**Background**

Our forestry research group replants cleared forest land. Planting by hand is slow, heavy work, and crews are hard to find. We need a driverless planting machine: a wheeled carrier with a crane that prepares each spot and sets one nursery seedling in it. Our own workshop will build and maintain it, and will change it between trials.

**Goals**

- Plant up to 8 m from the crane's slewing axis, and lift 200 kg besides the planting tool at full reach.
- Clear a patch at least 350 mm across through 90 mm of moss and humus, then set a plug 30 mm across and 80 mm long in the soil below.
- Carry 3,000 kg on the deck.
- Drive at 5 km/h on level ground and climb 15° fully laden.
- Cross 350 mm stumps with the platform kept level.
- Work an 8-hour shift on one filling of fuel.

**Constraints**

- One machine a year.
- Without the crane: at most 7.5 m long and 3.2 m wide, turning within a swept radius of 7 m.
- At most 12,000 kg without load.
- Seedlings come in nursery trays of 352 × 216 × 87 mm with 67 cells, changed by hand.
- 24 V electrical supply.
- No person on board. A radio stop and stop buttons on the machine must halt it. Loss of current must stop travel and leave the crane's load held.
- Outdoor work in rain, mud and brush. Daily service with hand tools, in the forest.
- The maker is a general machine builder with machining, welding, sheet-metal work, printing and assembly. It has outside suppliers for castings, forgings, mouldings, gears, heat treatment, coating, hydraulics, engines and electronics.

# The design

### What the ground and the reach ask

Laden, the machine weighs 10,000 + 3,000 = 13,000 kg. With about 65% of that on the rear, one rear wheel carries 13,000 × 0.65 / 2 = 4,200 kg, or 41 kN. Climbing 15° with a rolling resistance of 0.15 takes 13,000 × 9.81 × (0.26 + 0.14) = 51 kN at the tyres.

The crane sets the other case. I estimate the head at 200 kg, rotator and hanger at 60, the outer boom at 600 and the inner boom at 480. With the 200 kg payload at full reach, the moment about the boom pin is 9.81 × (460 × 9.0 + 600 × 5.2 + 480 × 1.7) = 79 kNm.

### Keeping the crane level over stumps

A frame with one rocking axle is simpler. But a 350 mm stump under the other axle, with tyre centres 1,890 mm apart, tilts it 10.5°, which moves a head at 8 m by 1.5 m. So each wheel gets its own pendulum arm, 1,000 mm long. Its range of 15° up and 30° down lifts the wheel 257 mm and lowers it 507 mm.

A 100/56 cylinder at 210 bar gives 157 kN × 0.405 m = 64 kNm with the arm level, against 41 kN × 1.0 m = 41 kNm. At full droop it still gives 57 against 37. The wheel's weight alone puts 41 × 524 / 162 = 133 kN on the outer pivot bush, or 28 MPa on 80 × 60 mm, which suits a greased composite bush with lip seals.

### Turning on wide tyres

Steered front wheels would need at least 41° of lock for the 7 m radius. A 1,240 × 610 mm tyre turned that far reaches 637 mm inward from its centre at 945 mm, and so cuts into a frame 380 mm to each side. I hinge the frame instead, midway between the axles, so the rear wheels follow the front tracks. At ±40° the widest point sweeps 6.2 m.

Two 80/45 cylinders give 41 kNm with the frame straight and 31 at full lock. Scrubbing one axle's tyres asks about 8,400 × 9.81 × 0.6 × 0.2 m = 10 kNm, provided the wheels are free to roll.

### Wheel drive

Hub motors leave the arms free of shafts. Each is rated at 10 kNm, and the climb needs 51 kN × 0.62 m / 4 = 7.9 kNm. At 25 rpm the tyres run at 5.8 km/h, and four motors of 2,000 cm³ take 200 l/min. The 110 cm³ travel pump gives 220 l/min at 2,000 rpm. A second, load-sensing pump feeds everything else. The 129 kW diesel sits on the front frame and balances the crane at the rear.

### A crane that reaches far and folds close

Two plain 4 m links would reach 8 m, but at the hand-over place, 1.2 m from the boom pin, their elbow would stand 6.5 m high among retained trees. A 3,370 mm inner boom and a short outer boom with two extensions, each of 1,580 mm stroke, bring it down to 4.7 m.

- **Lift:** a 140/80 cylinder at 190 bar gives 278 kN × 0.32 m = 89 kNm against 79.
- **Elbow:** links carry the outer boom through 165°. At 15° short of straight their lever would fall to 0.20 m, and the cylinder would give 183 kN × 0.20 = 36.6 kNm. The load asks about 36.3. So the cylinder bottoms 3° earlier, at 18°, where a lever of 0.23 m gives 183 × 0.23 = 42 kNm.
- **Telescope:** one cylinder moves the first extension and chains move the second. Hanging plumb, this takes about 13 kN of 27.
- **First extension:** 220 × 140 × 8 mm tube sees about 20 kNm at the outer tube's mouth, or 64 MPa.

Hoses limit the slewing angle anyway, so endless turning isn't needed, and racks will do. One rack would push the spindle sideways with about 300 kN. Two 100 mm racks on opposite sides cancel that and give 22.6 kNm, enough to hold the loaded crane across a 15° slope (79 × sin 15° = 20). At the lift cylinder's limit the two bushes, 317 mm apart, take 89 / 0.317 = 280 kN each. The spindle's 136 mm waist then sees about 240 MPa in bending, so it is 42CrMo4. Its fatigue, with the slewing torque added, has still to be worked out, and the waist's corners, drawn sharp, need radii to suit. Racks, teeth and foot bush run in an oil bath.

When the crane is laid over the hood, the inner boom's underside lies flat on a rest 2,680 mm high. On one of 2,375 mm the inner boom would strike the portal beam first, and the outer boom, which always slopes down from it, the hood's scoop and camera guard. At this height both pass more than 200 mm above them. The telescope stays 300 mm out, so that the head hangs in front of the hood.

### Planting through the middle of the tool

A planting tube beside the scarifier would have to find the hole again after a sideways move. So the scarifier's spindle is hollow, and the seedling drops through it. The foot stands on the ground while the tool feeds down 200 mm. Two blades then clear 390 mm across and 105 mm deep, and a closed beak bores to 196 mm, which leaves 91 mm for the plug. The seedling tube is also the punch: it opens the beak, and its 89 mm shoe firms the soil with 4.7 kN.

The 100 cm³ motor gives 198 Nm at 150 bar. Spur gears of 50 and 20 teeth raise that to 495 Nm. The rotator holds 1,500 Nm.

### Where the seedlings wait

A magazine on the head would save the return trip. But its weight at the tip would bring the machine nearer to tipping and so cost reach on a slope, and every plug would first have to be moved from its tray. The tray therefore stays on the deck. A small arm with two upright pivots lifts one seedling at a time; on a 15° slope its own weight asks about 19 Nm of the servo's 40. Two 48 mm cones enter 50 mm holes in the head's shield and hold the funnel still for the drop. Their 6 mm tips forgive 22 mm of crane error.

### Made once, without tooling

For one machine, dies and patterns make no sense.

- **Frames, arms and booms** are S355 plate and hollow section, cut, bent and welded; the inner boom's plate is S700MC, a 700 MPa grade. Bosses are turned small and bored in line after welding, so weld distortion doesn't reach the pins.
- **Pins** are 42CrMo4, induction hardened and ground, and held by bolted keepers.
- **Cutting parts** are 450 HB wear steel. Six bolts release the whole tool.
- **Scarifier gears** are hobbed from 16MnCr5 and case hardened.
- **The hood** is aluminium sheet. The skewed funnel is sintered PA12, which needs no forming tool.

Engine, pumps, valves, cylinders, hub motors, wheels, rotator, servos and most electronics are bought.

### Hoses across moving joints

Hoses cross above the steering pin and follow the arms. At the column 2.9 m of sleeved bundle hangs free; full slew wraps up 1.7 m. In the telescope the tip's hoses turn round a 180 mm drum on the first extension, which moves half as fast as the tip and keeps them taut. Oil and signals pass through the rotator's shaft.

### Assembly and service

Weld and bore the frames, join them at the steering pin, then hang arms and wheels. Lower in the power unit, fit the valve wall and oil tank, lay the engine bay's hoses and leads, and put on the hood. Bolt on the crane bracket, slide in the racks, lower the column and pin the booms. Build the head aside and hang it. Fit the station, lay the remaining hoses, fill and bleed. A hatch in the hood's right side gives access to the engine, and the bushed pivots of arms, frame and booms have grease nipples.

### Check against the brief

- **Reach 8 m:** met on level ground, 8.9 m at planting height. On a side slope it is less, or the machine would tip.
- **200 kg at full reach:** to be tested. At its stop the elbow gives 42 kNm against 36.3, a margin of 16%, on estimated masses. The lift cylinder has less, 89 against 79 or 13%. Both sums must be repeated with weighed parts before release. At the elbow's stop the reach is still 8.9 m.
- **Patch and plug:** met in geometry, 390 mm across, 105 mm deep, 91 mm for the plug. Stony soil is to be tested.
- **3,000 kg on deck:** to be tested. Spread evenly, it puts about 100 MPa into the 10 mm deck. The planting station takes most of the room and must come off for a bulky load. The stop button on its docking beam must then be clamped to the right side of the crane bracket, still wired: without it the safety relay stays open, and that corner has no button.
- **5 km/h:** met by calculation, 5.8 km/h.
- **15° climb:** to be tested. Shared evenly it takes 7.9 of each motor's 10 kNm, but uphill the front wheels carry only about a quarter of the weight. If they slip, the rear motors must give more, and pass their 10 kNm once the front tyres' grip falls below about 0.6. Whether they can keep up their peak of 12 kNm through a climb must be settled with their maker; if not, larger motors are needed.
- **Stumps:** met in geometry, with 434 mm under the level arms and 764 mm of wheel travel. Levelling on the move with a full load is to be tested.
- **Shift:** to be tested. About 134 usable litres allow 16.8 l/h.
- **Size without crane:** met, 6.57 m long of 7.5 allowed and 2.85 m wide of 3.2. The docking beam stands 350 mm outside the tyres.
- **Turning:** met, 6.2 m against 7.
- **Mass:** met at 10,000 kg against 12,000, to be confirmed by weighing.
- **Tray:** missed as yet. It fits its holder, and two thumb screws free it, but it sits about 1 m inside the tyres' outer faces, and there is no step. Its holder must slide out to those faces on the right and lock at both ends, so that nobody climbs up. The slides, their locks and what carries them over the tyre have to be worked out. The rear wheel's arm must be level meanwhile, since a fully raised tyre would block the tray.
- **24 V:** met, by two batteries in series and a 28 V generator.
- **Stops:** met in principle. Without current the diesel stops, springs apply the brakes and valves hold the crane. Stopping distance is to be tested. To hold the laden machine on 15°, each brake needs 13,000 × 9.81 × 0.26 × 0.62 m / 4 = 5.1 kNm, which the hub motor chosen must be shown to have. The radio stop's receiver and five buttons open the same safety relay. Two are at the front corners and one is near the steering joint. The rear would have none without the other two: one on the left side of the crane bracket, and one on the docking beam at the right, within reach of whoever changes the tray.
- **Rain, mud and hand-tool service:** to be tested.

I accept these weak spots. The crane returns to the tray for every seedling, which limits output. Cover deeper than 105 mm isn't cleared to mineral soil.

One other can't stay: nothing yet keeps the crane from tipping the machine, so safe work on a side slope is missed. At full side reach about 64 kNm tips the machine against 80 kNm holding it on level ground with the wheel arms locked, so on a side slope the load must come in. Before release a limiter must stop the crane short of tipping, and free it only with the arms locked. Its limits have to be worked out and tried on a slope, where they cost reach.

The model that follows has neither the sliding tray holder nor the limiter yet.

design.py (build123d, millimetres) builds the pieces and their assembly, and ends with product, the parts list, where each made piece names the folder of its shop programs. Its other words: bodies: what moves as one, the first standing still; joins: how the copies of a body hold; joints: a tree, each at 0 in the pose drawn; stops: copies that meet at the end of a range; loops: pins that close a linkage; couples: gears, screws, belts and cables; followers: pushed along until they touch; rolls: how it runs on the floor; cables: drawn only; order: each copy with the way it comes from, and how far; show: about six seconds of the product at work; along: threaded on before the wire is fixed; digs: goes into the ground; carries: the load of its use; yearly: how many are made in a year; spec: the ratings, loads, sizes and flows of such a product; drives: what moves each axis; tools: tool points with their payload. Part 1 of 7:

FILE: design.py
"""Autonomous forest planting machine: an articulated carrier on four pendulum arms, with a crane, a planting head and a seedling station."""

import re
from collections import namedtuple
from contextlib import contextmanager
from functools import cache
from math import acos, asin, atan2, cos, degrees, hypot, pi, radians, sin, tan
from types import SimpleNamespace

from build123d import *


# ---------------------------------------------------------------- materials and finishes
S355, S235, CRMO, WEAR, GEAR_STEEL = "structural steel S355", "mild steel S235", "alloy steel 42CrMo4", "wear steel 450 HB", "case-hardening steel 16MnCr5"
S700 = "structural steel S700MC"  # the inner boom's plate
ALU_SHEET, ALU_BAR, STAINLESS, BRONZE, ACETAL = "aluminium 5052-H32", "aluminium 6061-T6", "stainless steel 304", "phosphor bronze", "acetal (POM)"
GREY, BLUE, SLATE, LIGHT = "#5f6877 paint", "#1d3170 paint", "#39424f paint", "#a3acbf paint"
YELLOW, LIME, MUSTARD, WHITE, BLACK = "#e6d044 paint", "#93a02c paint", "#b3ad28 paint", "#e4e7ee paint", "#17181c paint"
SILVER, ZINC = "#b9bdc9 paint", "zinc steel"

# ---------------------------------------------------------------- sizes common to all joints
CLEAR = {3: 3.4, 4: 4.5, 5: 5.5, 6: 6.6, 8: 9, 10: 11, 12: 13.5, 16: 17.5, 20: 22, 24: 26}  # ISO 273 clearance holes
PITCH = {3: 0.5, 4: 0.7, 5: 0.8, 6: 1, 8: 1.25, 10: 1.5, 12: 1.75, 16: 2, 20: 2.5, 24: 3}
PIN_PLAY, BOSS_PLAY, WELD_GAP, END_PLAY, SIDE_PLAY, SHIM_T = 0.08, 0.25, 0.4, 1, 0.6, 0.5
LUG_T = 20
WEEP_D, WEEP_Z = 12, 20  # a hole just above the foot of a welded hollow vents and drains it
Pin = namedtuple("Pin", "d boss seat bush screw tail tail_screw keeper_r keeper_t")  # boss: outside of bosses and eyes; seat, bush: the bush's outside and length
PIN_30 = Pin(30, 52, 34, 30, 10, 48, 6, 24, 5)
PIN_50 = Pin(50, 84, 55, 40, 16, 85, 8, 42, 8)
PIN_60 = PIN_50._replace(d=60, boss=100, seat=65)
PIN_80 = Pin(80, 120, 85, 60, 16, 160, 10, 56, 8)
Ram = namedtuple("Ram", "bore rod tube closed stroke pin eye tail nose base turn", defaults=[0, 0])  # eye: width; tail, nose: from each pin to the barrel when closed; base: a wider rear eye; turn: of the ports, round the barrel
BAR, CYLINDER_BAR, EFFICIENCY, MOTOR_EFFICIENCY = 210, 250, 0.95, 0.83  # the work pressure, and what the cylinders bear
SLEW_BAR, LIFT_BAR, JIB_BAR, TELE_BAR = 190, 190, (160, BAR), (70, 150)  # port limits on the crane bank; on outer boom and telescope, the piston side and the rod side each have their own
HEAD_BAR, MOTOR_BAR = 100, 150  # the head gets the work pressure, and its own valve limits the cylinders and the motor
X, Y, Z = Vector(1, 0, 0), Vector(0, 1, 0), Vector(0, 0, 1)
SIDES = (1, -1)
SUB = Mode.SUBTRACT


def polar(r, angle, about=(0, 0)):
    return about[0] + r * cos(radians(angle)), about[1] + r * sin(radians(angle))


def ring_of(count, circle, first=0, about=(0, 0)):
    return [polar(circle / 2, first + 360 * k / count, about) for k in range(count)]


def grid(xs, ys, *z):
    return [(x, y, *z) for x in xs for y in ys]


def both(v, about=0):
    return about - v, about + v


# ---------------------------------------------------------------- frames: x runs from the steering pin toward each frame's far end
FRAME_Y, SIDE_T, BELLY_Z, BELLY_T = 380, 25, 640, 25
INNER_Y = FRAME_Y - SIDE_T
BULKHEAD_X, BULKHEAD_T, BULKHEAD_TOP = 330, 30, 1100
ROOT_X = BULKHEAD_X + BULKHEAD_T
FRONT_TOP, FRONT_END, NOSE_X, NOSE_SLOPE, NOSE_LENGTH = 1190, 2820, 1900, 26, 880
REAR_TOP, REAR_END, DECK_T, DECK_X, DECK_Y = 1260, 2420, 10, 920, 400
DECK_Z = REAR_TOP + DECK_T
SIDE_FOOT = [(ROOT_X, 480), (800, 480, 60), (950, 620, 60)]
NOSE_BEAM = (100, 100, 8)
BELLY_DRAIN_D, BELLY_DRAINS = 40, grid((ROOT_X + 100, REAR_END - 140), [0])  # rain and leak oil leave the rear frame at either end
# pivot brackets: an upright, a sloping step and an outer plate
BRACKET_T, BRACKET_R, BRACKET_Y, BRACKET_OUT, BRACKET_X, BRACKET_FOLDS = 15, 15, 540, 680, (315, 760), (860, 750)
BOX_X, BOX_T, BOX_Z, BOX_FLOOR, BOX_SLOPE = 490, 12, (490, 915), 635, 45  # web, lid and floor close each bracket to a box
PIVOT, PIVOT_TAIL, PIVOT_BOSS = (670, 570), 160, 60
DOWEL_D, DOWEL_L, DOWEL_OUT, PIVOT_DOWELS = 6, 12, 3, ring_of(2, 100)  # they peg each thrust washer to its boss
PIVOT_IN = FRAME_Y + 5 - PIVOT_BOSS
ARM_RAM_BASE, ARM_RAM_TAIL = (690, 975), 150
ARM_RAM_Y = 461
# steering joint
FORK_Z, FORK_T, TONGUE_Z, STEER_EYE, THRUST_T = (600, 970), 30, (660, 910), 150, 5
STEER_Z, STEER_BASE, STEER_ROD, STEER_RANGE = 800, (850, 250), (60, 240), 40
STEER_RAM = Ram(80, 45, 95, 730, 335, 50, 60, 70, 110)
STEER_EYE_Z = (FORK_Z[0] + FORK_T + THRUST_T, FORK_Z[1] - THRUST_T - 0.5)
# wheel arms: from the pivot
ARM_Y, ARM_W, ARM_T, MOTOR_PLATE_T, STRAP_T, STRAP_R = 497, 200, 12, 30, 10, 25
STRAP_W = ARM_W - ARM_T - MOTOR_PLATE_T
HUB, ARM_LUG, ARM_LUG_X, ARM_LUG_TAIL, ARM_RANGE = (1000, 50), (720, 385), (555, 855), 240, (-30, 15)
ARM_TOP = [(0, 110), (910, 222), (1085, 222), (1172, 135), (1172, 50)]
ARM_BOTTOM = [(1172, 49), (1172, -35), (1085, -122), (910, -122), (0, -105), (-100, -50), (-100, 30)]  # the gap between the straps lets the hoses in
ARM_RAM = Ram(100, 56, 118, 593, 320, 50, 60, 47, 95)  # it bottoms before the arm's lugs reach the engine deck
ARM_EYE_Y = (PIVOT_IN + PIVOT_BOSS + THRUST_T, BRACKET_OUT - PIVOT_BOSS - THRUST_T - 0.5)
MOTOR_BOLTS, MOTOR_PILOT, HATCH_D, HATCH_SCREWS = ring_of(8, 250, 22.5), 190, 300, ring_of(4, 336, 45)
# wheels: along the axle from the arm's outer face. Ten M22 studs on 335, bore 281 (ISO 4107)
TYRE_D, TYRE_W, TYRE_MID, LUGS, LUG_H = 1240, 610, 348, 18, 48
RIM_D, RIM_W, RIM_FLANGE, DISC_Z, DISC_T = 572, 508, 640, 342, 14
STUDS, WHEEL_BORE = ring_of(10, 335), 281
# blue towers
CHEEK_T, CHEEK_X, CHEEK_Z, CHEEK_IN = 10, (335, 490), (950, 1480), 270
CHEEK_BOLTS = grid((375, 450), (1010, 1170, 1330))
TOWER, TOWER_X, TOWER_FOOT, TOWER_HEAD, TOWER_TOP, TOWER_BEAM, PAD_T = (100, 100, 6), 405, 345, 165, 2640, 580, 40  # the inner boom's underside lies flat on the rest, and both booms clear portal and hood
TOWER_RISE = TOWER_TOP - TOWER[0] - CHEEK_Z[1]
TOWER_LEAN = degrees(atan2(TOWER_FOOT - TOWER_HEAD, TOWER_RISE))
POST_X, POST_Y, POST_TOP = 440, 475, 2370
PAD_SCREW, WHIP_Y, REST_BOLTS, PORTAL_BOLTS = 220, 350, both(110), (*both(110), *both(330))  # the bolts are fixing points for lamps and hose clips
SIDE_HOSE = (450, 1000)  # the hoses of the arm and its motor
# hood, in the front frame's coordinates
HOOD_Y, HOOD_T, HOOD_X, HOOD_Z, CREASE_X, HOOD_SLOPE = 530, 3, (1135, 3120), (1170, 2345), 1720, 8.5
HOOD_IN = HOOD_Y - HOOD_T
HOOD_NOSE = HOOD_Z[1] - (HOOD_X[1] - CREASE_X) * tan(radians(HOOD_SLOPE))
FLOOR_T, RAIL, RAIL_X = 12, (40, 40, 6), (1220, 3060)
FLOOR_Z = FRONT_TOP + FLOOR_T
HOOD_SCREWS = [(sum(RAIL_X) / 2 + 560 * k, FLOOR_Z + 24) for k in (-1.5, -0.5, 0.5, 1.5)]
VENT_X, VENT_Z, GRILLE_Y, GRILLE_Z, MESH_T = (1190, 1595), (1460, 1865), 430, (1245, 2040), 2
VENT_SCREWS = grid((VENT_X[0] + 12, VENT_X[1] - 12), (VENT_Z[0] + 12, VENT_Z[1] - 12))
GRILLE_SCREWS = grid(both(GRILLE_Y - 12), (GRILLE_Z[0] + 12, sum(GRILLE_Z) / 2, GRILLE_Z[1] - 12))
DOOR_X, DOOR_Z, BAFFLE_X = (1660, 2520), (1310, 2090), 2955  # the service hatch on the far side, and the baffle round the cooler
HATCH_RIM_SCREWS = grid((DOOR_X[0] + 12, sum(DOOR_X) / 2, DOOR_X[1] - 12), (DOOR_Z[0] + 12, DOOR_Z[1] - 12))
SCOOP_X, SCOOP_Y, SCOOP_TOP, SCOOP_T = (2110, 2800), 190, 2340, 2
GUARD_AT, GUARD_W, GUARD_T, GUARD_SCREW = 1240, 70, 4, 425  # along the hood's slope
ANTENNA_X, ANTENNA_OUT, ANTENNA_Z = 2970, 45, 2075
TAILPIPE, TAILPIPE_D, TAILPIPE_Y, NOZZLE_D = (1960, 2185), 76, (400, 680), 60  # the silencer's nozzle stands free in the pipe, and the engine can rock
TAILPIPE_SCREWS = ring_of(4, 118, 45, TAILPIPE)
WALL_X, WALL_T, FIREWALL_X, SHELF_Z, SHELF_T, HOUSE_TOP = 490, 10, 1126, 1630, 6, 2340
COVER_SCREWS = [(x, SHELF_Z + 36) for x in (560, 1060)]
FUEL_X, FUEL_Y, FUEL_TOP, TANK_T, FUEL_DRAIN = (1040, 1850), 290, 1000, 5, (1120, 0)
FILLER, FILLER_RISE, FILLER_R, FILLER_BEND, FILLER_RUN = (1080, -190), 235, 150, 60, 230  # the neck bends out to the open far side
OIL_X, OIL_Y, OIL_Z, OIL_LID_T, OIL_FILTER = (1165, 1530), 380, (1690, 2220), 10, (1330, -200)  # air passes between the tank and the cabinet
OIL_OUTLET, CHARGE_OUTLET, LEAK_INLET, OIL_DRAIN, STUB_L = (1330, 190), (1440, -175), (1230, -60), (1400, -340), 50
TANK_LEG, TANK_LEG_X, TANK_LEG_Y, TANK_FOOT_T, TANK_BOLT_X = (40, 40, 3), (1290, 1480), 270, 8, (1235, 1535)
ENGINE_AT, MOUNT_H, ENGINE_FEET = (1620, 0, 1420), 60, grid((110, 700), both(305))
PUMP_BOLTS, WORK_PUMP_BOLTS, TRAVEL_PUMP_L = grid(both(57.25), both(57.25)), grid(both(73), [0]), 290  # SAE C, four bolts; SAE B, two bolts
GENERATOR_AT, MUFFLER_AT, CLEANER_AT = (640, -170, 130), (240, 110, 540), (600, -60, 540)  # on the engine
CRANK_PULLEY, FAN_PULLEY, GENERATOR_PULLEY, FAN_Z, GENERATOR_AXIS = 190, 130, 70, 220, 78
BELT_X, BELT_W, BELT_T = 790, 28.5, 4.5  # eight ribs of profile PK (ISO 9981)
COOLER_X, COOLER_Y, COOLER_TOP, COOLER_BOLTS = (2760, 2960), 430, 2040, grid((2730, 2990), both(330))
SHROUD_D, SHROUD_L = 640, 140  # the 610 mm fan stands two thirds inside
BATTERY, BATTERY_AT = (350, 175, 190), (1420, 385)
FIREWALL_BOLTS = grid([FIREWALL_X + 45], both(400))
Case = namedtuple("Case", "x y z screw")  # a housing on a foot plate
RACK, COMPUTER, SWITCH, RELAY, CONVERTER = Case(210, 300, 150, 6), Case(150, 150, 70, 6), Case(60, 120, 110, 6), Case(50, 110, 100, 6), Case(90, 150, 50, 6)
SHELF_UNITS = {"rack": (950, 300), "computer": (950, -20), "switch": (900, -230), "relay": (1030, -230), "converter": (950, -420)}
BOARD, BOARD_CORNER, BOARD_HOLES, BOARDS, STANDOFF = (160, 90, 2), 3, grid(both(36), both(24)), [(680, 140 * k) for k in (-2.5, -1.5, 1.5, 2.5)], 12
CHANNELS, TERMINAL_Y, SUPPLY_TERMINAL = [18 * (k - 3.5) for k in range(8)], 38, (73, 15)
SHELF_GLAND = (560, 0)
JUNCTION, JUNCTION_AT, JUNCTION_Y, JUNCTION_GLANDS = Case(350, 210, 115, 6), (895, 1450), 400, (-120, -40, 40, 120)
BRAKE_VALVE, BRAKE_VALVE_AT, STOP_BUTTON, STOP_BUTTONS = Case(100, 70, 70, 6), (-150, 1435), Case(60, 70, 45, 5), grid(both(478), [1600])
SIDE_STOP, DOCK_STOP = (2925, 870), 1480  # the rear stop buttons: on the crane bracket's left side, and along the docking beam
SEAL_W, SEAL_T = 5, 3
SECTIONS, SECTION_W = 6, 52
BANKS, MANIFOLDS = {"carrier": (215, 2060), "crane": (-215, 2060)}, {"travel": (190, 1600), "float": (-190, 1600)}
MANIFOLD = (260, 180, 110)
WALL_GLAND, WALL_HOSES, FIREWALL_GLAND = (0, 1830), (0, 1300), (0, 2285)
ANTENNA_LEAD = (ANTENNA_X - 70, ANTENNA_Z - 70)
DIP_PIPES = grid((1545, 1470), [FILLER[1]])  # fuel feed and return
# crane bracket and slew drive
SLEW_X, SLEW, SLEW_RANGE = 2650, 87, 190
BASE_T, BASE_X, BASE_Z, BASE_PLATE_T, BASE_FOLD, DOUBLER_T = 12, (2435, 3020), (700, 1010), 25, 1095, 20
CRANE_SHIM_T = 2  # chosen to suit the two weldments
BASE_Y = FRAME_Y + CRANE_SHIM_T
CRANE_BOLTS = [(2125, 780), (2190, 835), (2190, 755), (2290, 915), (2270, 730), *grid([2365], (730, 815, 900, 985))]  # M24, class 10.9, on bare blasted faces
SLEW_MODULE, SLEW_TEETH, SLEW_FLANK, SLEW_Z, SLEW_FACE, SLEW_BACKLASH = 12, 14, 25, 830, 100, 0.7
SLEW_R, RACK_D, RACK_X, RACK_HALF, RACK_TUBE, RACK_END, RACK_BOLTS = SLEW_MODULE * SLEW_TEETH / 2, 100, 108, 375, 120, 680, grid(both(48), both(78))
RACK_SEAT = RACK_TUBE + 0.2
# racks, pinion and foot bush run in 30 litres of gear oil, up to the level plug
BATH_END, BATH_T, SLEW_FILLER, SLEW_LEVEL, SLEW_DRAIN, OIL_WAY_Z = 2840, 15, (2790, 280), (250, 885), (2790, 280), 742
SUMP_D, SUMP_FLANGE, SUMP_H, SUMP_T, SUMP_BOLTS, GASKET_T, GASKET_FITTED = 216, 290, 48, 15, ring_of(6, 260, 30), 2, 1.6
NECK_D, NECK_BUSH, NECK_SEAT, NECK_Z, NECK_PLAY, FOOT_PLAY, GREASE_Z = 220, 244, 296, (995, 1090), 0.35, 0.25, 1062
WAIST_D, WAIST_L = 136, 60
FOOT_D, FOOT_BUSH, FOOT_SEAT, FOOT_Z = 130, 150, 190, (690, 760)
COLLAR_Z, COLLAR_T, COLLAR_D, SPIGOT_D = NECK_Z[1] + 8, 30, 390, 200
SPIGOT_SEAT, SPIGOT_GROOVE = SPIGOT_D + 0.3, 22  # the spigot runs through collar and foot, and a weld to it fills the groove in each
HITCH_Z, HITCH_BOLTS, LOBE_Z, LOBE_R, DIP_Z = 780, grid(both(55), [0]), 940, 90, 850
# column: x runs out from the slew axis
COLUMN_BACK, COLUMN_FACE, COLUMN_Y, COLUMN_T, COLUMN_R, FACE_T, COLUMN_TOP, CAP_T = -150, 85, 125, 10, 80, 15, 2290, 20
FLARE_H, FLARE_D, HEAD_PLATE_X = 130, 326, (-101, 71)
HEAD_WEB_T, HEAD_WEB_L, HEAD_WEB_OFF = 12, 223, (82, 35)  # their feet stand so far before and behind the boom's pin
COLUMN_Z = COLLAR_Z + COLLAR_T + FLARE_H
BOOM_PIN, LIFT_BASE, LIFT_TAIL = (-40, 2570), (260, 1420), 140
LIFT_RAM = Ram(140, 80, 160, 940, 508, 60, 200, 56, 240, 200, 90)  # its stroke ends before the barrel reaches the column; its ports look sideways, so that their hoses pass the camera's arm
# inner boom: x runs from its pin to the elbow
BOOM_L, BOOM_Y, BOOM_T, BOOM_ANGLE, BOOM_RANGE, BOOM_SPLICE, EYE_Y = 3370, 125, 8, 46, (-26, 74), 1750, 100
BOOM_IN, HEAD_PLATE_Y = BOOM_Y - BOOM_T, EYE_Y - 10 - LUG_T
BACK, BACK_SLOPE, BELLY = (430, 360), 5.4, ((690, 75), (3080, -85))  # the flanges' outer faces
LIFT_PIN, JIB_RAM_BASE, KNEE_PIN = (320, -70), (1440, 385), (3220, 20)
JIB_RAM, ROD_END = Ram(125, 63, 140, 1248, 958, 50, 180, 47, 102, 200), 45  # it bottoms while the linkage's lever is still 0.23 m, and before the fork link reaches the pipes
LINK_1, LINK_2, LINK_NOSE, LINK_TAIL = 480, 540, 130, -125
PIPE_D, PIPE_Y, PIPE_Z, PIPE_RUN, PIPE_CLAMPS = 16, (28, 64, 100), 24, (60, 2420), (230, 800, 1500, 2340)  # along the boom's back
PIPE_STAGGER, PIPE_CLAMP_H, UNION_GRIP, UNION_L = (0, 80, 0), 42, 18, 62  # the nuts stand apart, for the spanner
PIPE_R, BARREL_PIPE, VALVE_PIPES = 32, (46, 700), ((46, 210), (92, 230))  # bend radius; how far each bent pipe rises from its port, and then runs
THROAT_X, KNEE_X = 455, 650  # the belly closes the box from just ahead of the lift cylinder
KNEE_R, KNEE_END = 300, 760  # the sides' hollow under the knee, and where it runs into the belly
TIP_DIAPHRAGM_X = 3020
TIP_DOUBLER_T, TIP_DOUBLER_WELD, TIP_DOUBLER_TAPER, TIP_DOUBLER_FLARE = 12, 8, (2760, 2960), (3085, 3125)  # inside the fork at the tip
BOOM_NOSE_R, BOOM_CHIN_X = 92, 3200  # the sides' ends round the elbow's pin, and where their lower edges turn up to them
# outer boom: x runs from the elbow toward the tip, z away from the inner boom
JIB_ANGLE, JIB_RANGE, JIB_PIN = -135, (-183, -18), (-84, 198)
JIB, FIRST, SECOND, JIB_Z, HOSE_LANE = (280, 180, 8), (220, 140, 8), (180, 100, 8), 480, 20  # the lane lies under the first extension
JIB_MID = JIB_Z - HOSE_LANE / 2
JIB_X, FIRST_X, SECOND_X, JIB_CHEEK_T = (-600, 2000), (-560, 2130), (-440, 2290), 10
STROKE, TELE_BASE, TELE_TIP = 1580, (150, 745), (2090, 745)
TELE_RAM = Ram(70, 50, 85, TELE_TIP[0] - TELE_BASE[0], STROKE, 30, 40, 35, 140)
PAD, PAD_HOLES, PAD_IN = (100, 60, 11.5), grid((-30, 0, 30), [0]), 55
DEEP_PAD_W = 144  # the pad that carries the extensions bears beside the outer tube's corners
HOSE_INLETS, HOSE_HOLE, CAP_SCREWS = [(1240, 20), (1330, -20), (1420, 0)], 50, grid([-578], both(45))  # in the outer tube's underside
ROLLER_D, ROLLER_W, MOUTH_ROLLER, CHAIN_Y, ANCHOR_X = 82, 104, (2190, 621), 42, 1720
DRUM_D, DRUM = 180, (-665, 448)  # on the first extension's tail, for the tip's hoses and the chains that draw in
CHAIN_T, CHAIN_BLOCK, BLOCK_X, BAR_X = 8, (60, 12, 15), 1800, -330
TIP, TIP_T, TIP_FORK_T, HANGER_W, HANGER_DROP, HEAD_DROP, HEAD_TURN = (2500, 440), 12, 12, 100, 120, 460, -20
TIP_SWING, TIP_SWAY = (-112.7, 94.8), 51.8  # where the rotator meets the tip
TIP_BLOCK, TIP_BLOCK_Z, TIP_BLOCK_L, TIP_COVER_T, TIP_COVER_BOLTS = (250, 250, 8), 510, 68, 8, grid([2338], (440, 510, 580))
ROTATOR_D, ROTATOR_BOLTS = 240, ring_of(6, 130, 30)
# planting head: from the rotator's flange, z up
TOP_T, HEAD_T, YOKE_Y, UPRIGHT, UPRIGHT_L, LEG, LEG_L = 15, 12, 125, (60, 60, 4), 650, (70, 70, 4), 590  # each leg slides, greased, over an upright
LEG_WINDOW, LEG_WINDOW_R, LEG_WINDOW_Z = (95, 40), 10, (62, 172)  # soil leaves the legs by them
LEG_AT, THIRD_X = (190, 205), -350  # two legs stand behind the tool, and the third on the shield's side
HOOP_X, HOOP_T, HOOP_Z, CROWN_T, MID_HOOP_Z, MID_HOOP_D = -185, 8, (-290, -210), 10, -700, 30
HOOP_R = LEG_AT[1] + UPRIGHT[1] / 2 + HOOP_T
SHIELD_T, SHIELD_Y, SHIELD_Z, SPACER_L, SPACER_Z = 4, 270, (-1040, -290), 50, (-980, -580)  # the shield rides on the foot, and stays over the ground at any feed
SOLE_Z, SOLE_T, RING_D, RING_H, RING_T = -1110, 8, 530, 90, 6
FEED, FEED_X, FEED_TOP, THIRD_TOP, FEED_PIN = 200, 85, -245, -390, 16  # each cylinder stands so far off its leg
FEED_RAM = Ram(40, 25, 56, 400, FEED, FEED_PIN, 30, 30, 30)
HEAD_VALVE_X = 245
# the scarifier's drive
GEAR_DECK_Z, HOUSING_D, HOUSING_Z, BEARING = -740, 170, (-770, -640), (110, 140, 16)  # 61822
DECK_POST, DECK_POST_AT, STAY_T, STAY_Z = (50, 50, 4), (60, 148), 8, -656  # two posts hang the deck under the hoop
MOTOR_CM3 = 100
MODULE, WHEEL_TEETH, PINION_TEETH, GEAR_Z, BACKLASH = 4, 50, 20, (-812, -780), 0.25
PINION_X, GEAR_BOLTS, GUIDE_SCREWS, DRIVE_BOLTS = -MODULE * (WHEEL_TEETH + PINION_TEETH) / 2, ring_of(6, 142), ring_of(4, 156, 45), grid([0], both(53.2))  # SAE A
GEAR_BORE, PINION_BORE, KEYWAY = 120, 25, (8, 15.8)
CASE_Z, CASE_FLOOR, CASE_WALL, CASE_ROOM, SHAFT_SEAL = -840, 13, 16, 4, (110, 128, 9)  # the gears run in 0.8 kg of fluid grease
TOOL_HUB_D, TOOL_HUB_L, TOOL_BOLT_Z, TOOL_BOLT_ANGLES = 134, 45, -960, range(30, 360, 60)
SPINDLE_BORE, SPINDLE_END, DISC_D, WEAR_T, BLADE_AT, BLADE_R, BLADE_ARC, BLADE_H = 92, -993, 400, 8, 95, 124, 48, 30
BEAK_Y, BEAK_TIP, HINGE, HINGE_D, JAW_T, JAW_L, JAW_LEAN, JAW_LAND = 47, -1114, (57, -1008), 20, 6, 117, 30, 1
PUNCH, PUNCH_X, PUNCH_TOP, PUNCH_PIN, TUBE_D, TUBE_Z, SHOE_Z, CLAMP_Z = 125, 122, -50, 12, 70, (-985, -464), (-1015, -955), (-502, -458)
THROAT_D, SHOE_MOUTH, BEAK_OPEN = TUBE_D - 6, 46, 90  # at that much of its stroke the punch has opened the beak, and is still above the hole's floor
FUNNEL_T, FUNNEL, DROP_X = 3, [(0, THROAT_D), (50, 84), (254, 220)], -150  # height and bore; it leans out from under the rotator, to where the seedling is let go
CLAMP_H, CLAMP_MID = CLAMP_Z[1] - CLAMP_Z[0], sum(CLAMP_Z) / 2
PUNCH_RAM = Ram(25, 16, 33, PUNCH_TOP - CLAMP_MID, PUNCH, PUNCH_PIN, 20, 24, 110)
# seedling station
STATION_T, STATION_BOLTS = 10, [(1590, 330), (1790, 330), (2000, 330), (1990, -200)]
STATION_Z, STATION_POST, STATION_TOP = DECK_Z + STATION_T, (100, 60, 6), 1985
REAR_POSTS, FRONT_POSTS, SHIELD_SCREWS = grid([2080], (-260, 500)), grid([1490], (10, 500)), (1430, 1780)
DOCK_X, DOCK_Y, DOCK_T = (1300, 1620), (470, 840), 5
DOCK_BEAM, DOCK_Z, DOCK_END, DOCKED_Y, CONE_D, CONE_L = (80, 80, 4), 1665, 1600, 1150, 48, 70  # the beam on the far side
DOCK_HOLES = grid(both(120), [-462])  # in the head's shield
TRAY, TRAY_AT, TRAY_Z = (352, 216, 87), (1780, 100), 1450
CELLS = [(35 * (k - (9 - row % 2) / 2), 31 * (row - 3)) for row in range(7) for k in range(10 - row % 2)]
TRAY_BOLTS, HOLDER_X, CLIP_SCREW_Z = grid(both(TRAY[0] / 2 + 30), both(60)), TRAY[0] / 2 + 6, -35
SHOULDER, SCARA_L, SCARA_T, SCARA_POSE, SERVO_H, SHOULDER_Z = REAR_POSTS[1], 480, 20, (60, 150), 70, 2100  # the seedling arm parks behind the crane
SERVO_BOLTS, OUTPUT_BOLTS, LIFT_BOLTS, QUILL_BOLTS = grid(both(52), both(52)), ring_of(4, 60, 45), grid(both(48), [0]), grid(both(13), [0])
QUILL, QUILL_END, WRIST, GRIPPER_H, FINGER, GRIP = 485, -490, 145, 45, 55, 30  # finger: from the gripper's middle to the stem
CABINET_X, CABINET_Y, CABINET_H, CABINET_T, DOOR_DEPTH = (1265, 1765), (-335, -35), 545, 3, 30
PLC, CABINET_GLAND = Case(300, 130, 150, 8), (50, (1310, -80))
CRATE_X, CRATE_Y, CRATE_H = (520, 1120), (-10, 390), 400
STAY_FOOT, STAY_LEAN, STAY_L = (975, -75), 49, 650  # the black bar beside the crate
KIT_BOLTS, RECEIVER, RECEIVER_AT = [(730, 1070), (790, 1070)], Case(110, 150, 130, 6), (-205, 1440)
MAST, MAST_Y, MAST_LINE, ROOF_T = (60, 60, 4), -405, [(2160, DECK_Z + 40), (2450, DECK_Z + 40), (2990, 2200), (3200, 2370)], 5  # it stands outside the lift cylinder's sweep
MAST_BOLTS, MAST_PLATE_T = grid((2200, 2350), (-312, -272)), 10
REAR_CAMERA_AT = (3290, -200)

# ---------------------------------------------------------------- the parts list
PIECES = {}


def name_of(make):
    return re.sub(r" m(\d)", r" M\1", make.__name__[5:].replace("_", " ").capitalize())


def made(material, finish, **more):
    def enter(make):
        PIECES[name_of(make)] = {"folder": make.__name__[5:], "material": material, "finish": finish, **more}
        return cache(make)
    return enter


def bought(label, finish=None, kg=None, material="steel", **more):
    def enter(make):
        PIECES[name_of(make)] = {"bought": label, **({"finish": finish, "material": material} if finish else {}), **({"grams": round(kg * 1000)} if kg else {}), **more}
        return cache(make)
    return enter


def threads(d, points, run, male=False, pitch=None):
    """Threads of a bought unit: each starts at its point and is as long as run."""
    return [{"male": male, "d": d, "pitch": pitch or PITCH[d], "from": list(Vector(p)), "to": list(Vector(p) + run)} for p in points]


# ---------------------------------------------------------------- sketching
def around(centre, r):
    """A node of an outline that passes round this centre; a negative radius is a hollow."""
    return centre[0], centre[1], r, True


def mirrored(*half):
    """The nodes of one half, then their images in the y axis."""
    return [*half, *((-n[0], *n[1:]) for n in reversed(half) if n[0])]


def outline(*nodes):
    """A face of lines and tangent arcs: (x, y) is a corner, (x, y, r) a rounded corner, around() a lug's end."""
    if sum(a[0] * b[1] - a[1] * b[0] for a, b in zip(nodes, nodes[1:] + nodes[:1])) < 0:
        nodes = nodes[::-1]
    points, circles = [Vector(n[0], n[1]) for n in nodes], []
    for k, node in enumerate(nodes):
        p = points[k]
        if len(node) == 3:
            back, on = (points[k - 1] - p).normalized(), (points[(k + 1) % len(nodes)] - p).normalized()
            centre = p + (back + on).normalized() * (node[2] / sin(acos(back.dot(on)) / 2))
            circles.append((centre, node[2] if on.cross(back).Z > 0 else -node[2]))
        else:
            circles.append((p, node[2] if len(node) == 4 else 0))
    runs = []
    for (a, ra), (b, rb) in zip(circles, circles[1:] + circles[:1]):
        way = atan2((b - a).Y, (b - a).X) - asin((rb - ra) / (b - a).length)
        out = Vector(sin(way), -cos(way))
        runs.append((a + out * ra, b + out * rb, Vector(cos(way), sin(way))))
    edges = []
    for before, run, (_, r) in zip(runs[-1:] + runs, runs, circles):
        edges += [Edge.make_tangent_arc(before[1], before[2], run[0])] if r else []
        edges.append(Edge.make_line(run[0], run[1]))
    return Face(Wire(edges))


def pane(x0, x1, y0, y1, r=0):
    return outline(*((x, y, r) if r else (x, y) for x, y in ((x0, y0), (x1, y0), (x1, y1), (x0, y1))))


def strip(t, r, *line):
    """The section of a sheet that is bent along a line, with inside radius r. The metal lies to the line's left."""
    points = [Vector(p) for p in line]
    ways = [(b - a).normalized() for a, b in zip(points, points[1:])]
    right, left = [], []
    for p, a, b in zip(points, ways[:1] + ways, ways + ways[-1:]):
        q, turn = p + Z.cross(a + b) * (t / (1 + a.dot(b))), a.cross(b).Z
        right.append((p.X, p.Y, r + t * (turn > 0)) if abs(turn) > 1e-9 else (p.X, p.Y))
        left.append((q.X, q.Y, r + t * (turn < 0)) if abs(turn) > 1e-9 else (q.X, q.Y))
    return outline(*right, *left[::-1])


def holes(d, points):
    with Locations(*points):
        Circle(d / 2, mode=SUB)


def slots(length, width, points, angle=0):
    with Locations(*points):
        SlotOverall(length, width, rotation=angle, mode=SUB)


def pin_holes(pin, centre, tail=None, bored=False):
    """The hole for a pin, or for its boss, and the tapped hole for the tail of its keeper."""
    holes(pin.d + BOSS_PLAY if bored else pin.boss + WELD_GAP, [centre])
    if tail is not None:
        holes(pin.tail_screw, [polar(pin.tail, tail, centre)])


def clamp_hole(at):
    holes(9, [at])  # for the second screw that holds a lug while it is bored


# ---------------------------------------------------------------- features
def block(xs, ys, zs, r=0, along=Axis.Z, mode=Mode.ADD):
    solid = Solid.make_box(*(abs(b - a) for a, b in (xs, ys, zs)), Plane((min(xs), min(ys), min(zs))))
    add(solid.fillet(r, solid.edges().filter_by(along)) if r else solid, mode=mode)


def rods(d, points, run, mode=Mode.ADD):
    add([Solid.make_cylinder(d / 2, run.length, Plane(Vector(p), z_dir=run)) for p in points], mode=mode)


def drill(d, points, run):
    rods(d, points, run, SUB)


def flange(p, q, t, r, angle, *edge):
    """Bends a flange on the edge p to q of a sheet that lies left of it. edge: its outer corners, along and out from the bend."""
    p, q = Vector(p), Vector(q)
    along = (q - p).normalized()
    hinge = Axis(p + Z * (t + r if angle > 0 else -r), -along if angle > 0 else along)
    leaf = Plane(p, x_dir=along, z_dir=Z) * outline((0, 0), *((u, -v) for u, v in edge), ((q - p).length, 0))
    add([Solid.revolve(Face(Wire.make_polygon([p, q, q + Z * t, p + Z * t])), abs(angle), hinge), Solid.extrude(leaf, Z * t).rotate(hinge, abs(angle))])


def turned(*profile):
    """A piece of revolution about z, from its half section (diameter, z)."""
    with BuildPart() as part:
        with BuildSketch(Plane.XZ):
            add(outline(*((n[0] / 2, *n[1:]) for n in profile)))
        revolve(axis=Axis.Z)
    return part.part


def sleeve(outer, bore, length, edge=1):
    return turned((bore + 2 * edge, 0), (outer - 2 * edge, 0), (outer, edge), (outer, length - edge), (outer - 2 * edge, length), (bore + 2 * edge, length), (bore, length - edge), (bore, edge))


def box_tube(section, length, start=0, end=0):
    """Hollow section (w, h, wall) along z, with the corners of EN 10219; start and end are mitres across w."""
    w, h, wall = section
    with BuildPart() as part:
        with BuildSketch(Plane.XY.offset(-w)):
            RectangleRounded(w, h, 2 * wall)
            RectangleRounded(w - 2 * wall, h - 2 * wall, wall, mode=SUB)
        extrude(amount=length + 2 * w)
        split(bisect_by=Plane((0, 0, 0), z_dir=(-tan(radians(start)), 0, 1)), keep=Keep.TOP)
        split(bisect_by=Plane((0, 0, length), z_dir=(-tan(radians(end)), 0, 1)), keep=Keep.BOTTOM)
    return part.part


def round_tube(d, wall, length):
    with BuildPart() as part:
        with BuildSketch():
            Circle(d / 2)
            Circle(d / 2 - wall, mode=SUB)
        extrude(amount=length)
    return part.part


def flat_bar(xs, ys, t, r=0):
    with BuildPart() as part:
        with BuildSketch():
            add(pane(*xs, *ys, r))
        extrude(amount=t)
    return part.part


def weeping_plate(half, low, high, t):
    """An upright wall of a welded hollow."""
    with BuildPart() as part:
        with BuildSketch():
            add(pane(*both(half), low, high))
            holes(WEEP_D, [(0, low + WEEP_Z)])
        extrude(amount=t)
    return part.part


def washer(outer, bore, t):
    with BuildPart() as part:
        with BuildSketch():
            Circle(outer / 2)
            Circle(bore / 2, mode=SUB)
        extrude(amount=t)
    return part.part


def gear_outline(module, teeth, backlash, flank=20):
    """Involute teeth with the root that a hob leaves, and one tooth on +x; flank is the pressure angle."""
    pitch, step, thick = module * teeth / 2, 360 / teeth, pi * module / 2 - backlash
    base, tip, root = pitch * cos(radians(flank)), pitch + module, pitch - 1.25 * module
    unroll = lambda r: tan(acos(min(base / r, 1))) - acos(min(base / r, 1))
    involute = lambda r: thick / (2 * pitch) + unroll(pitch) - unroll(r)
    fillet_arc = lambda r: (thick / 2 + 1.25 * module * tan(radians(flank)) + 0.4 * max(pitch - module - r, 0) + (r * r - root * root) ** 0.5) / pitch - acos(root / r)
    half = lambda r: degrees(fillet_arc(r) if r < max(base, pitch - module) else min(involute(r), fillet_arc(r)))
    radii, edges = [root + (tip - root) * (k / 10) ** 2 for k in range(11)], []
    for mid in (k * step for k in range(teeth)):
        rise, fall = [Vector(polar(r, mid - half(r))) for r in radii], [Vector(polar(r, mid + half(r))) for r in reversed(radii)]
        edges += [Edge.make_spline(rise), Edge.make_three_point_arc(rise[-1], polar(tip, mid), fall[0]), Edge.make_spline(fall)]
        edges.append(Edge.make_three_point_arc(fall[-1], polar(root, mid + step / 2), polar(root, mid + step - half(root))))
    return Face(Wire(edges))


# ---------------------------------------------------------------- fasteners
HEX = {5: (8, 3.5, 4.7), 6: (10, 4, 5.2), 8: (13, 5.3, 6.8), 10: (16, 6.4, 8.4), 12: (18, 7.5, 10.8), 16: (24, 10, 14.8), 20: (30, 12.5, 18), 24: (36, 15, 21.5)}  # across flats, head, nut
CAP = {3: (5.5, 2.5), 4: (7, 3), 5: (8.5, 4), 6: (10, 5), 8: (13, 6), 10: (16, 8)}  # head, key
BUTTON = {5: (9.5, 2.75, 3), 6: (10.5, 3.3, 4), 8: (14, 4.4, 5)}  # head, its height, key
CLINCH = {5: (6.4, 8.7, 2), 6: (8.7, 11, 4)}  # shank and its hole, body, height
# Every screw that goes into a tapped hole is set with medium thread locker; those into the oil tank's lid and the slew housing with thread sealant.


def hex_bolt(d, length):
    with BuildPart() as part:
        with BuildSketch():
            RegularPolygon(HEX[d][0] / 2, 6, major_radius=False)
        extrude(amount=HEX[d][1])
        rods(d, [(0, 0, 0)], -Z * length)
    return part.part


def lock_nut(d):
    with BuildPart() as part:
        with BuildSketch():
            RegularPolygon(HEX[d][0] / 2, 6, major_radius=False)
        extrude(amount=HEX[d][2])
        rods(0.87 * HEX[d][0], [(0, 0, HEX[d][2])], Z * 0.3 * d)  # the nylon ring's collar
        drill(d, [(0, 0, 0)], Z * 2 * d)
    return part.part


def clinch_nut(d):
    shank, body, height = CLINCH[d]
    return turned((d, -0.9), (shank, -0.9), (shank, 0), (body, 0), (body, height), (d, height))


def socket_screw(d, length, head, height, key, top):
    with BuildPart() as part:
        add(turned((0, -length), (d, -length), (d, 0), (head, 0), (head, 0.2 * height), (top, height), (0, height)))
        with BuildSketch(Plane.XY.offset(height)):
            RegularPolygon(key / 2, 6, major_radius=False)
        extrude(amount=-0.55 * height, mode=SUB)
    return part.part


def cap_screw(d, length):
    return socket_screw(d, length, CAP[d][0], d, CAP[d][1], CAP[d][0])


def button_screw(d, length):
    return socket_screw(d, length, *BUTTON[d], 1.4 * BUTTON[d][2])


@bought("ISO4017 M6x16")
def make_bolt_m6x16():
    return hex_bolt(6, 16)


@bought("ISO4017 M6x50")
def make_bolt_m6x50():
    return hex_bolt(6, 50)


@bought("ISO4017 M8x12")
def make_bolt_m8x12():
    return hex_bolt(8, 12)


@bought("ISO4017 M8x16")
def make_bolt_m8x16():
    return hex_bolt(8, 16)


@bought("ISO4017 M8x20")
def make_bolt_m8x20():
    return hex_bolt(8, 20)


@bought("ISO4017 M8x45")
def make_bolt_m8x45():
    return hex_bolt(8, 45)


@bought("ISO4017 M10x20")
def make_bolt_m10x20():
    return hex_bolt(10, 20)


@bought("ISO4017 M10x25")
def make_bolt_m10x25():
    return hex_bolt(10, 25)


@bought("ISO4017 M10x30")
def make_bolt_m10x30():
    return hex_bolt(10, 30)


@bought("ISO4017 M12x25")
def make_bolt_m12x25():
    return hex_bolt(12, 25)


@bought("ISO4017 M12x40")
def make_bolt_m12x40():
    return hex_bolt(12, 40)


@bought("ISO4017 M12x50")
def make_bolt_m12x50():
    return hex_bolt(12, 50)


@bought("ISO4017 M16x25")
def make_bolt_m16x25():
    return hex_bolt(16, 25)


@bought("ISO4017 M16x35")
def make_bolt_m16x35():
    return hex_bolt(16, 35)


@bought("ISO4017 M16x50")
def make_bolt_m16x50():
    return hex_bolt(16, 50)


@bought("ISO4017 M16x70")
def make_bolt_m16x70():
    return hex_bolt(16, 70)


@bought("ISO4017 M20x40")
def make_bolt_m20x40():
    return hex_bolt(20, 40)


@bought("ISO4017 M20x60")
def make_bolt_m20x60():
    return hex_bolt(20, 60)


@bought("ISO4017 M24x45")
def make_bolt_m24x45():
    return hex_bolt(24, 45)


@bought("ISO7089 M24")
def make_washer_m24():
    return washer(44, 25, 4)


@bought("screw plug M16 with bonded seal", ZINC, 0.05, threads=threads(16, [(0, 0, 0)], -Z * 14, True))
def make_screw_plug():
    with BuildPart() as part:
        add(hex_bolt(16, 14))
        rods(28, [(0, 0, 0)], Z * 3)
    return part.part


@bought("ISO7380 M5x8")
def make_button_screw_m5x8():
    return button_screw(5, 8)


@bought("ISO7380 M5x10")
def make_button_screw_m5x10():
    return button_screw(5, 10)


@bought("ISO7380 M6x10")
def make_button_screw_m6x10():
    return button_screw(6, 10)


@bought("ISO7380 M6x12")
def make_button_screw_m6x12():
    return button_screw(6, 12)


@bought("ISO7380 M8x12")
def make_button_screw_m8x12():
    return button_screw(8, 12)


@bought("ISO7380 M8x20")
def make_button_screw_m8x20():
    return button_screw(8, 20)


@bought("ISO4762 M3x20")
def make_cap_screw_m3x20():
    return cap_screw(3, 20)


@bought("ISO4762 M6x10")
def make_cap_screw_m6x10():
    return cap_screw(6, 10)


@bought("ISO4762 M6x16")
def make_cap_screw_m6x16():
    return cap_screw(6, 16)


@bought("ISO4762 M6x30")
def make_cap_screw_m6x30():
    return cap_screw(6, 30)


@bought("ISO4762 M6x50")
def make_cap_screw_m6x50():
    return cap_screw(6, 50)


@bought("ISO4762 M8x8")
def make_cap_screw_m8x8():
    return cap_screw(8, 8)


@bought("ISO4762 M8x100")
def make_cap_screw_m8x100():
    return cap_screw(8, 100)


@bought("CLINCH M5")
def make_clinch_nut_m5():
    return clinch_nut(5)


@bought("CLINCH M6")
def make_clinch_nut_m6():
    return clinch_nut(6)


@bought("ISO7040 M12")
def make_lock_nut_m12():
    return lock_nut(12)


@bought("ISO7040 M16")
def make_lock_nut_m16():
    return lock_nut(16)


@bought("ISO7089 M6")
def make_washer_m6():
    return washer(12, 6.4, 1.6)


@bought("shim ring DIN 988 12 x 18 x 0.5", "steel")
def make_shim_12():
    return washer(18, 12.1, SHIM_T)


@bought("shim ring DIN 988 16 x 22 x 0.5", "steel")
def make_shim_16():
    return washer(22, 16.1, SHIM_T)


# ---------------------------------------------------------------- pins, bosses, eyes, bushes and cylinders
def joint_pin(pin, length, both_ends=False):
    """Induction hardened and ground; the keeper's bolt goes into the end at z = 0."""
    d, lead, tapped, core = pin.d - PIN_PLAY, pin.d // 25 + 1, 2 * pin.screw, pin.screw - PITCH[pin.screw]
    hole = [(0, -tapped - 8 - core / 2 * tan(radians(20))), (core, -tapped - 8), (core, -tapped), (pin.screw, -tapped), (pin.screw, 0)]
    far_end = [(x, -length - z) for x, z in reversed(hole)] if both_ends else [(0, -length)]
    return turned((d - 2, 0), (d, -1), (d, lead - length), (d - 2 * lead, -length), *far_end, *hole)


def boss(pin, length):
    """Bosses, eyes and bearing seats are turned small, and bored in line once their weldment is finished."""
    return sleeve(pin.boss, pin.d + BOSS_PLAY, length)


def eye_blank(pin, length, outer=None):
    """A bush seat at each end, with a shoulder behind it."""
    outer, seat, bore = outer or pin.boss, pin.seat, pin.d + 2
    return turned((seat + 2, 0), (outer - 2, 0), (outer, 1), (outer, length - 1), (outer - 2, length), (seat + 2, length), (seat, length - 1), (seat, length - pin.bush - 1),
                  (bore, length - pin.bush - 1), (bore, pin.bush + 1), (seat, pin.bush + 1), (seat, 1))


def eye_tube(pin, length, outer=None):
    """A nipple fills the room between its two bushes with grease."""
    with BuildPart() as part:
        add(eye_blank(pin, length, outer))
        drill(6, [(0, 0, length / 2)], X * 2 * pin.d)
    return part.part


def keeper(pin):
    with BuildPart() as part:
        with BuildSketch():
            add(outline(around((0, 0), pin.keeper_r), around((pin.tail, 0), 1.8 * pin.tail_screw)))
            holes(CLEAR[pin.screw], [(0, 0)])
            holes(CLEAR[pin.tail_screw], [(pin.tail, 0)])
        extrude(amount=pin.keeper_t)
    return part.part


@made(S355, ZINC)
def make_small_keeper():
    return keeper(PIN_30)


@made(S355, ZINC)
def make_pin_keeper():
    return keeper(PIN_50)


@made(S355, GREY)
def make_pivot_keeper():
    return keeper(PIN_80)


def composite_bush(pin):
    return bought(f"wrapped composite bush {pin.d} x {pin.seat} x {pin.bush}, with grease pockets and lip seal", "tin-plated steel", 6e-6 * (pin.seat ** 2 - pin.d ** 2) * pin.bush, "mild steel strip with sintered bronze and acetal lining")


@composite_bush(PIN_50)
def make_bush_50():
    return washer(PIN_50.seat, PIN_50.d, PIN_50.bush)


@composite_bush(PIN_60)
def make_bush_60():
    return washer(PIN_60.seat, PIN_60.d, PIN_60.bush)


@composite_bush(PIN_80)
def make_bush_80():
    return washer(PIN_80.seat, PIN_80.d, PIN_80.bush)


def ram_name(ram, extra=", with position sensor and load-holding valve"):
    return f"hydraulic cylinder {ram.bore}/{ram.rod} x {ram.stroke}, eye ends for {ram.pin} mm pins, {CYLINDER_BAR} bar{extra}"


def ram_push(ram, bar=BAR):
    return EFFICIENCY * bar / 10 * pi / 4 * ram.bore ** 2


def ram_pull(ram, bar=BAR):
    return ram_push(ram, bar) * (1 - (ram.rod / ram.bore) ** 2)


def port_way(ram):
    return Z.rotate(Axis.X, ram.turn)


def ram_ports(ram):
    """The mouths of the two oil ports."""
    return [X * x + port_way(ram) * (ram.tube / 2 + 12) for x in (ram.tail + 0.4 * ram.tube, ram.closed - ram.nose - 0.4 * ram.tube)]

def ram_eye(ram, x, neck, width):
    r = 0.8 * ram.pin + 2
    rods(2 * r, [(x, -width / 2, 0)], Y * width)
    block((x, x + neck), both(0.4 * min(ram.eye, ram.rod)), both(0.7 * min(r, ram.rod / 2)))
    drill(ram.pin + 0.1, [(x, -width / 2, 0)], Y * width)


def ram_barrel(ram):
    """The rear pin lies along y at the origin, and the rod points to +x."""
    room, front = ram.bore / 3 + ram.stroke + 2, ram.closed - ram.nose
    with BuildPart() as part:
        rods(ram.tube, [(ram.tail, 0, 0)], X * (front - ram.tail))
        chamfer(part.edges().filter_by(GeomType.CIRCLE), ram.tube / 25)
        rods(0.3 * ram.tube, ram_ports(ram), -port_way(ram) * (ram.tube / 2))
        drill(ram.bore, [(ram.tail + 10, 0, 0)], X * room)
        drill(ram.rod + 0.1, [(ram.tail + 10, 0, 0)], X * ram.closed)
        ram_eye(ram, 0, ram.tail + 1, ram.base or ram.eye)
    return part.part


def ram_rod(ram):
    """Drawn closed, in the barrel's coordinates."""
    with BuildPart() as part:
        rods(ram.bore - 0.1, [(ram.tail + 11, 0, 0)], X * (ram.bore / 3))
        rods(ram.rod, [(ram.tail + 11, 0, 0)], X * (ram.closed - ram.tail - 14 - 0.8 * ram.pin))
        ram_eye(ram, ram.closed, -0.8 * ram.pin - 4, ram.eye)
    return part.part


def bent_pipe(rise, run):
    """From the mouth of its port up along z, and on along x."""
    with BuildPart() as part:
        with BuildLine(Plane.XZ) as path:
            FilletPolyline((0, -UNION_GRIP), (0, rise), (run, rise), radius=PIPE_R)
        with BuildSketch(Plane.XY.offset(-UNION_GRIP)):
            Circle(PIPE_D / 2)
            Circle(PIPE_D / 2 - 2, mode=SUB)
        sweep(path=path.line)
    return part.part


def pipe_place(ram, k):
    """The pipe of a port runs toward the barrel's other end."""
    return Pos(ram_ports(ram)[k]) * Rot(0, 0, 180 * k)


def piped_barrel(ram, *ports):
    """These ports have a cutting ring for a steel pipe, which lies in a saddle on the barrel."""
    rise, run = BARREL_PIPE
    with BuildPart() as part:
        add(ram_barrel(ram))
        for k in ports:
            with Locations(pipe_place(ram, k)):
                block((run - 110, run - 80), both(13), (-16, rise))
                drill(PIPE_D, [(0, 0, rise)], X * run)
                rods(27, [(0, 0, 6)], -Z * 22)
                drill(PIPE_D, [(0, 0, 6)], -Z * (UNION_GRIP + 6))
    return part.part


@made(STAINLESS, "stainless steel")
def make_barrel_pipe():
    return bent_pipe(*BARREL_PIPE)


# ---------------------------------------------------------------- frames
def side_holes():
    pin_holes(PIN_80, PIVOT)
    pin_holes(PIN_50, ARM_RAM_BASE)
    holes(100, [SIDE_HOSE])


@made(S355, GREY)
def make_front_side_plate():
    with BuildPart() as part:
        with BuildSketch():
            add(outline(*SIDE_FOOT, (NOSE_X, 620, 200), (FRONT_END, 1070), (FRONT_END, FRONT_TOP), (ROOT_X, FRONT_TOP)))
            side_holes()
        extrude(amount=SIDE_T)
    return part.part


@made(S355, GREY)
def make_rear_side_plate():
    with BuildPart() as part:
        with BuildSketch():
            add(outline(*SIDE_FOOT, (REAR_END, 620), (REAR_END, REAR_TOP), (DECK_X, REAR_TOP), (DECK_X - 60, BULKHEAD_TOP, 40), (ROOT_X, BULKHEAD_TOP)))
            side_holes()
            holes(24, CRANE_BOLTS)
            holes(10, KIT_BOLTS)
        extrude(amount=SIDE_T)
    return part.part


def under_step(foot, top):
    """The inside of a pivot bracket, from one height to another."""
    upright, outer, (high, low) = BRACKET_Y - BRACKET_T, BRACKET_OUT - BRACKET_T, BRACKET_FOLDS
    drop = BRACKET_T * tan(atan2(BRACKET_OUT - BRACKET_Y, high - low) / 2)
    return (outer, foot), (outer, low - drop, BRACKET_R), (upright, high - drop, BRACKET_R + BRACKET_T), (upright, top)


@made(S355, GREY)
def make_bulkhead():
    with BuildPart() as part:
        with BuildSketch():
            add(outline(*mirrored((240, 560, 60), (FRAME_Y - 40, 480), (FRAME_Y + 60, 480), *under_step(BOX_FLOOR - 10, 960), (FRAME_Y + 20, BULKHEAD_TOP))))
            for s in SIDES:
                add(pane(s * 115, s * 330, *both(70, STEER_Z), 30), mode=SUB)  # for the steering cylinders
        extrude(amount=BULKHEAD_T)
    return part.part


@made(S355, GREY)
def make_front_belly():
    with BuildPart() as part:
        with BuildSketch():
            add(pane(ROOT_X, NOSE_X - 10, *both(INNER_Y)))
            holes(16, [FUEL_DRAIN])
        extrude(amount=BELLY_T)
    return part.part


@made(S355, GREY)
def make_nose_plate():
    return flat_bar((0, NOSE_LENGTH), both(INNER_Y), BELLY_T)


@made(S355, GREY)
def make_nose_beam():
    return box_tube(NOSE_BEAM, 2 * INNER_Y)


@made(S355, GREY)
def make_rear_belly():
    with BuildPart() as part:
        with BuildSketch():
            add(pane(ROOT_X, REAR_END - 10, *both(INNER_Y)))
            holes(BELLY_DRAIN_D, BELLY_DRAINS)
        extrude(amount=BELLY_T)
    return part.part


@made(S355, GREY)
def make_rear_cross_plate():
    with BuildPart() as part:
        with BuildSketch():
            add(pane(*both(INNER_Y), BELLY_Z + BELLY_T, REAR_TOP))
            add(pane(*both(290), 1080, 1210, 40), mode=SUB)  # the crane's hoses
        extrude(amount=SIDE_T)
    return part.part


@made(S355, LIGHT)
def make_rear_deck():
    with BuildPart() as part:
        with BuildSketch():
            add(outline((DECK_X, -DECK_Y, 10), (REAR_END + 20, -DECK_Y, 10), (REAR_END + 20, DECK_Y, 10), (CRATE_X[0], DECK_Y, 30), (CRATE_X[0], -20, 30), (DECK_X, -20, 30)))
            holes(10, STATION_BOLTS + MAST_BOLTS)
            holes(8, [(sum(CABINET_X) / 2 + x, sum(CABINET_Y) / 2 + y) for x, y in feet(PLC)])
            holes(CABINET_GLAND[0], [CABINET_GLAND[1]])
            holes(WEEP_D, [STAY_FOOT])  # drains the hose stay
        extrude(amount=DECK_T)
    return part.part


def pivot_bracket():
    (near, far), (high, low) = BRACKET_X, BRACKET_FOLDS
    with BuildPart() as part:
        with BuildSketch(Plane.YZ.offset(near)):
            add(strip(BRACKET_T, BRACKET_R, (BRACKET_OUT, 400), (BRACKET_OUT, low), (BRACKET_Y, high), (BRACKET_Y, 1500)))
        extrude(amount=far - near + 10)
        with BuildSketch(Plane.XZ):
            add(outline((near, 650), (430, 480, 20), (far, 480, 50), (far, 1030, 50), (610, 1130, 60), (600, 1480, 50), (498, 1480, 30), (498, 1430), (near, 1430)))
            pin_holes(PIN_80, PIVOT, PIVOT_TAIL)
            pin_holes(PIN_50, ARM_RAM_BASE, ARM_RAM_TAIL)
            holes(12, CHEEK_BOLTS)
            holes(46, [(550, 1425)])  # lifting eye
        extrude(amount=-BRACKET_OUT - 10, mode=Mode.INTERSECT)
    return part.part


@made(S355, GREY)
def make_pivot_bracket_right():
    return pivot_bracket()


@made(S355, GREY)
def make_pivot_bracket_left():
    with BuildPart() as part:
        add(mirror(pivot_bracket(), Plane.XZ, mode=Mode.PRIVATE))
    return part.part


@made(S355, GREY)
def make_bracket_web():
    with BuildPart() as part:
        with BuildSketch():
            add(outline((FRAME_Y, BOX_Z[0]), *under_step(*BOX_Z), (FRAME_Y, BOX_Z[1])))
        extrude(amount=BRACKET_T)
    return part.part


@made(S355, GREY)
def make_bracket_floor():
    length = int((BOX_X - ROOT_X) / cos(radians(BOX_SLOPE)) - BOX_T * tan(radians(BOX_SLOPE)))
    return flat_bar((0, length), both((BRACKET_OUT - BRACKET_T - FRAME_Y) / 2), BOX_T)


@made(S355, GREY)
def make_bracket_lid():
    return flat_bar((ROOT_X, BOX_X), both((BRACKET_Y - BRACKET_T - FRAME_Y) / 2), BOX_T)


@made(S355, GREY)
def make_pivot_boss():
    with BuildPart() as part:
        add(boss(PIN_80, PIVOT_BOSS))
        drill(DOWEL_D, [(*p, PIVOT_BOSS) for p in PIVOT_DOWELS], -Z * DOWEL_L)
    return part.part


@bought("ISO2338 6x12")
def make_dowel():
    return turned((0, 0), (DOWEL_D - 1.2, 0), (DOWEL_D, 0.6), (DOWEL_D, DOWEL_L - 0.6), (DOWEL_D - 1.2, DOWEL_L), (0, DOWEL_L))


@made(S355, GREY)
def make_pivot_cross_tube():
    return round_tube(108, 10, 2 * PIVOT_IN)


@made(S355, GREY)
def make_arm_cylinder_boss():
    return boss(PIN_50, BRACKET_Y - ARM_RAM_Y - ARM_RAM.eye / 2 - END_PLAY)


@made(S355, GREY)
def make_arm_cylinder_inner_boss():
    return boss(PIN_50, ARM_RAM_Y - INNER_Y - ARM_RAM.eye / 2 - END_PLAY)


@made(CRMO, "steel")
def make_pivot_pin():
    return joint_pin(PIN_80, BRACKET_OUT - PIVOT_IN)


@made(CRMO, "steel")
def make_arm_cylinder_pin():
    return joint_pin(PIN_50, BRACKET_Y - INNER_Y)


@made(CRMO, "steel")
def make_lug_pin():
    return joint_pin(PIN_50, ARM_RAM.eye + 2 * END_PLAY + 2 * LUG_T)


# ---------------------------------------------------------------- steering joint
@made(S355, GREY)
def make_steering_fork_plate():
    with BuildPart() as part:
        with BuildSketch():
            add(outline((BULKHEAD_X, -230), (BULKHEAD_X, 230), around((0, 0), 110)))
            pin_holes(PIN_80, (0, 0), 0)
        extrude(amount=FORK_T)
    return part.part


@made(S355, GREY)
def make_steering_fork_boss():
    return boss(PIN_80, FORK_T)


@made(S355, GREY)
def make_steering_tongue_plate():
    x, y = STEER_ROD
    with BuildPart() as part:
        with BuildSketch():
            add(outline((BULKHEAD_X, -340), (BULKHEAD_X, 340), around((x, y), 70), around((0, 0), 115), around((x, -y), 70)))
            holes(STEER_EYE + WELD_GAP, [(0, 0)])
            for s in SIDES:
                pin_holes(PIN_50, (x, s * y), 0)
        extrude(amount=FORK_T)
    return part.part


@made(S355, GREY)
def make_steering_eye():
    return eye_tube(PIN_80, STEER_EYE_Z[1] - STEER_EYE_Z[0], STEER_EYE)


@made(BRONZE, "bronze")
def make_thrust_washer():
    return washer(140, PIN_80.d + 1, THRUST_T)


@made(BRONZE, "bronze")
def make_pivot_washer():
    with BuildPart() as part:
        add(make_thrust_washer())
        drill(DOWEL_D + 0.2, PIVOT_DOWELS, Z * THRUST_T)
    return part.part


@made(S355, GREY)
def make_steering_rod_boss():
    return boss(PIN_50, STEER_Z - TONGUE_Z[0] - STEER_RAM.eye / 2 - END_PLAY)
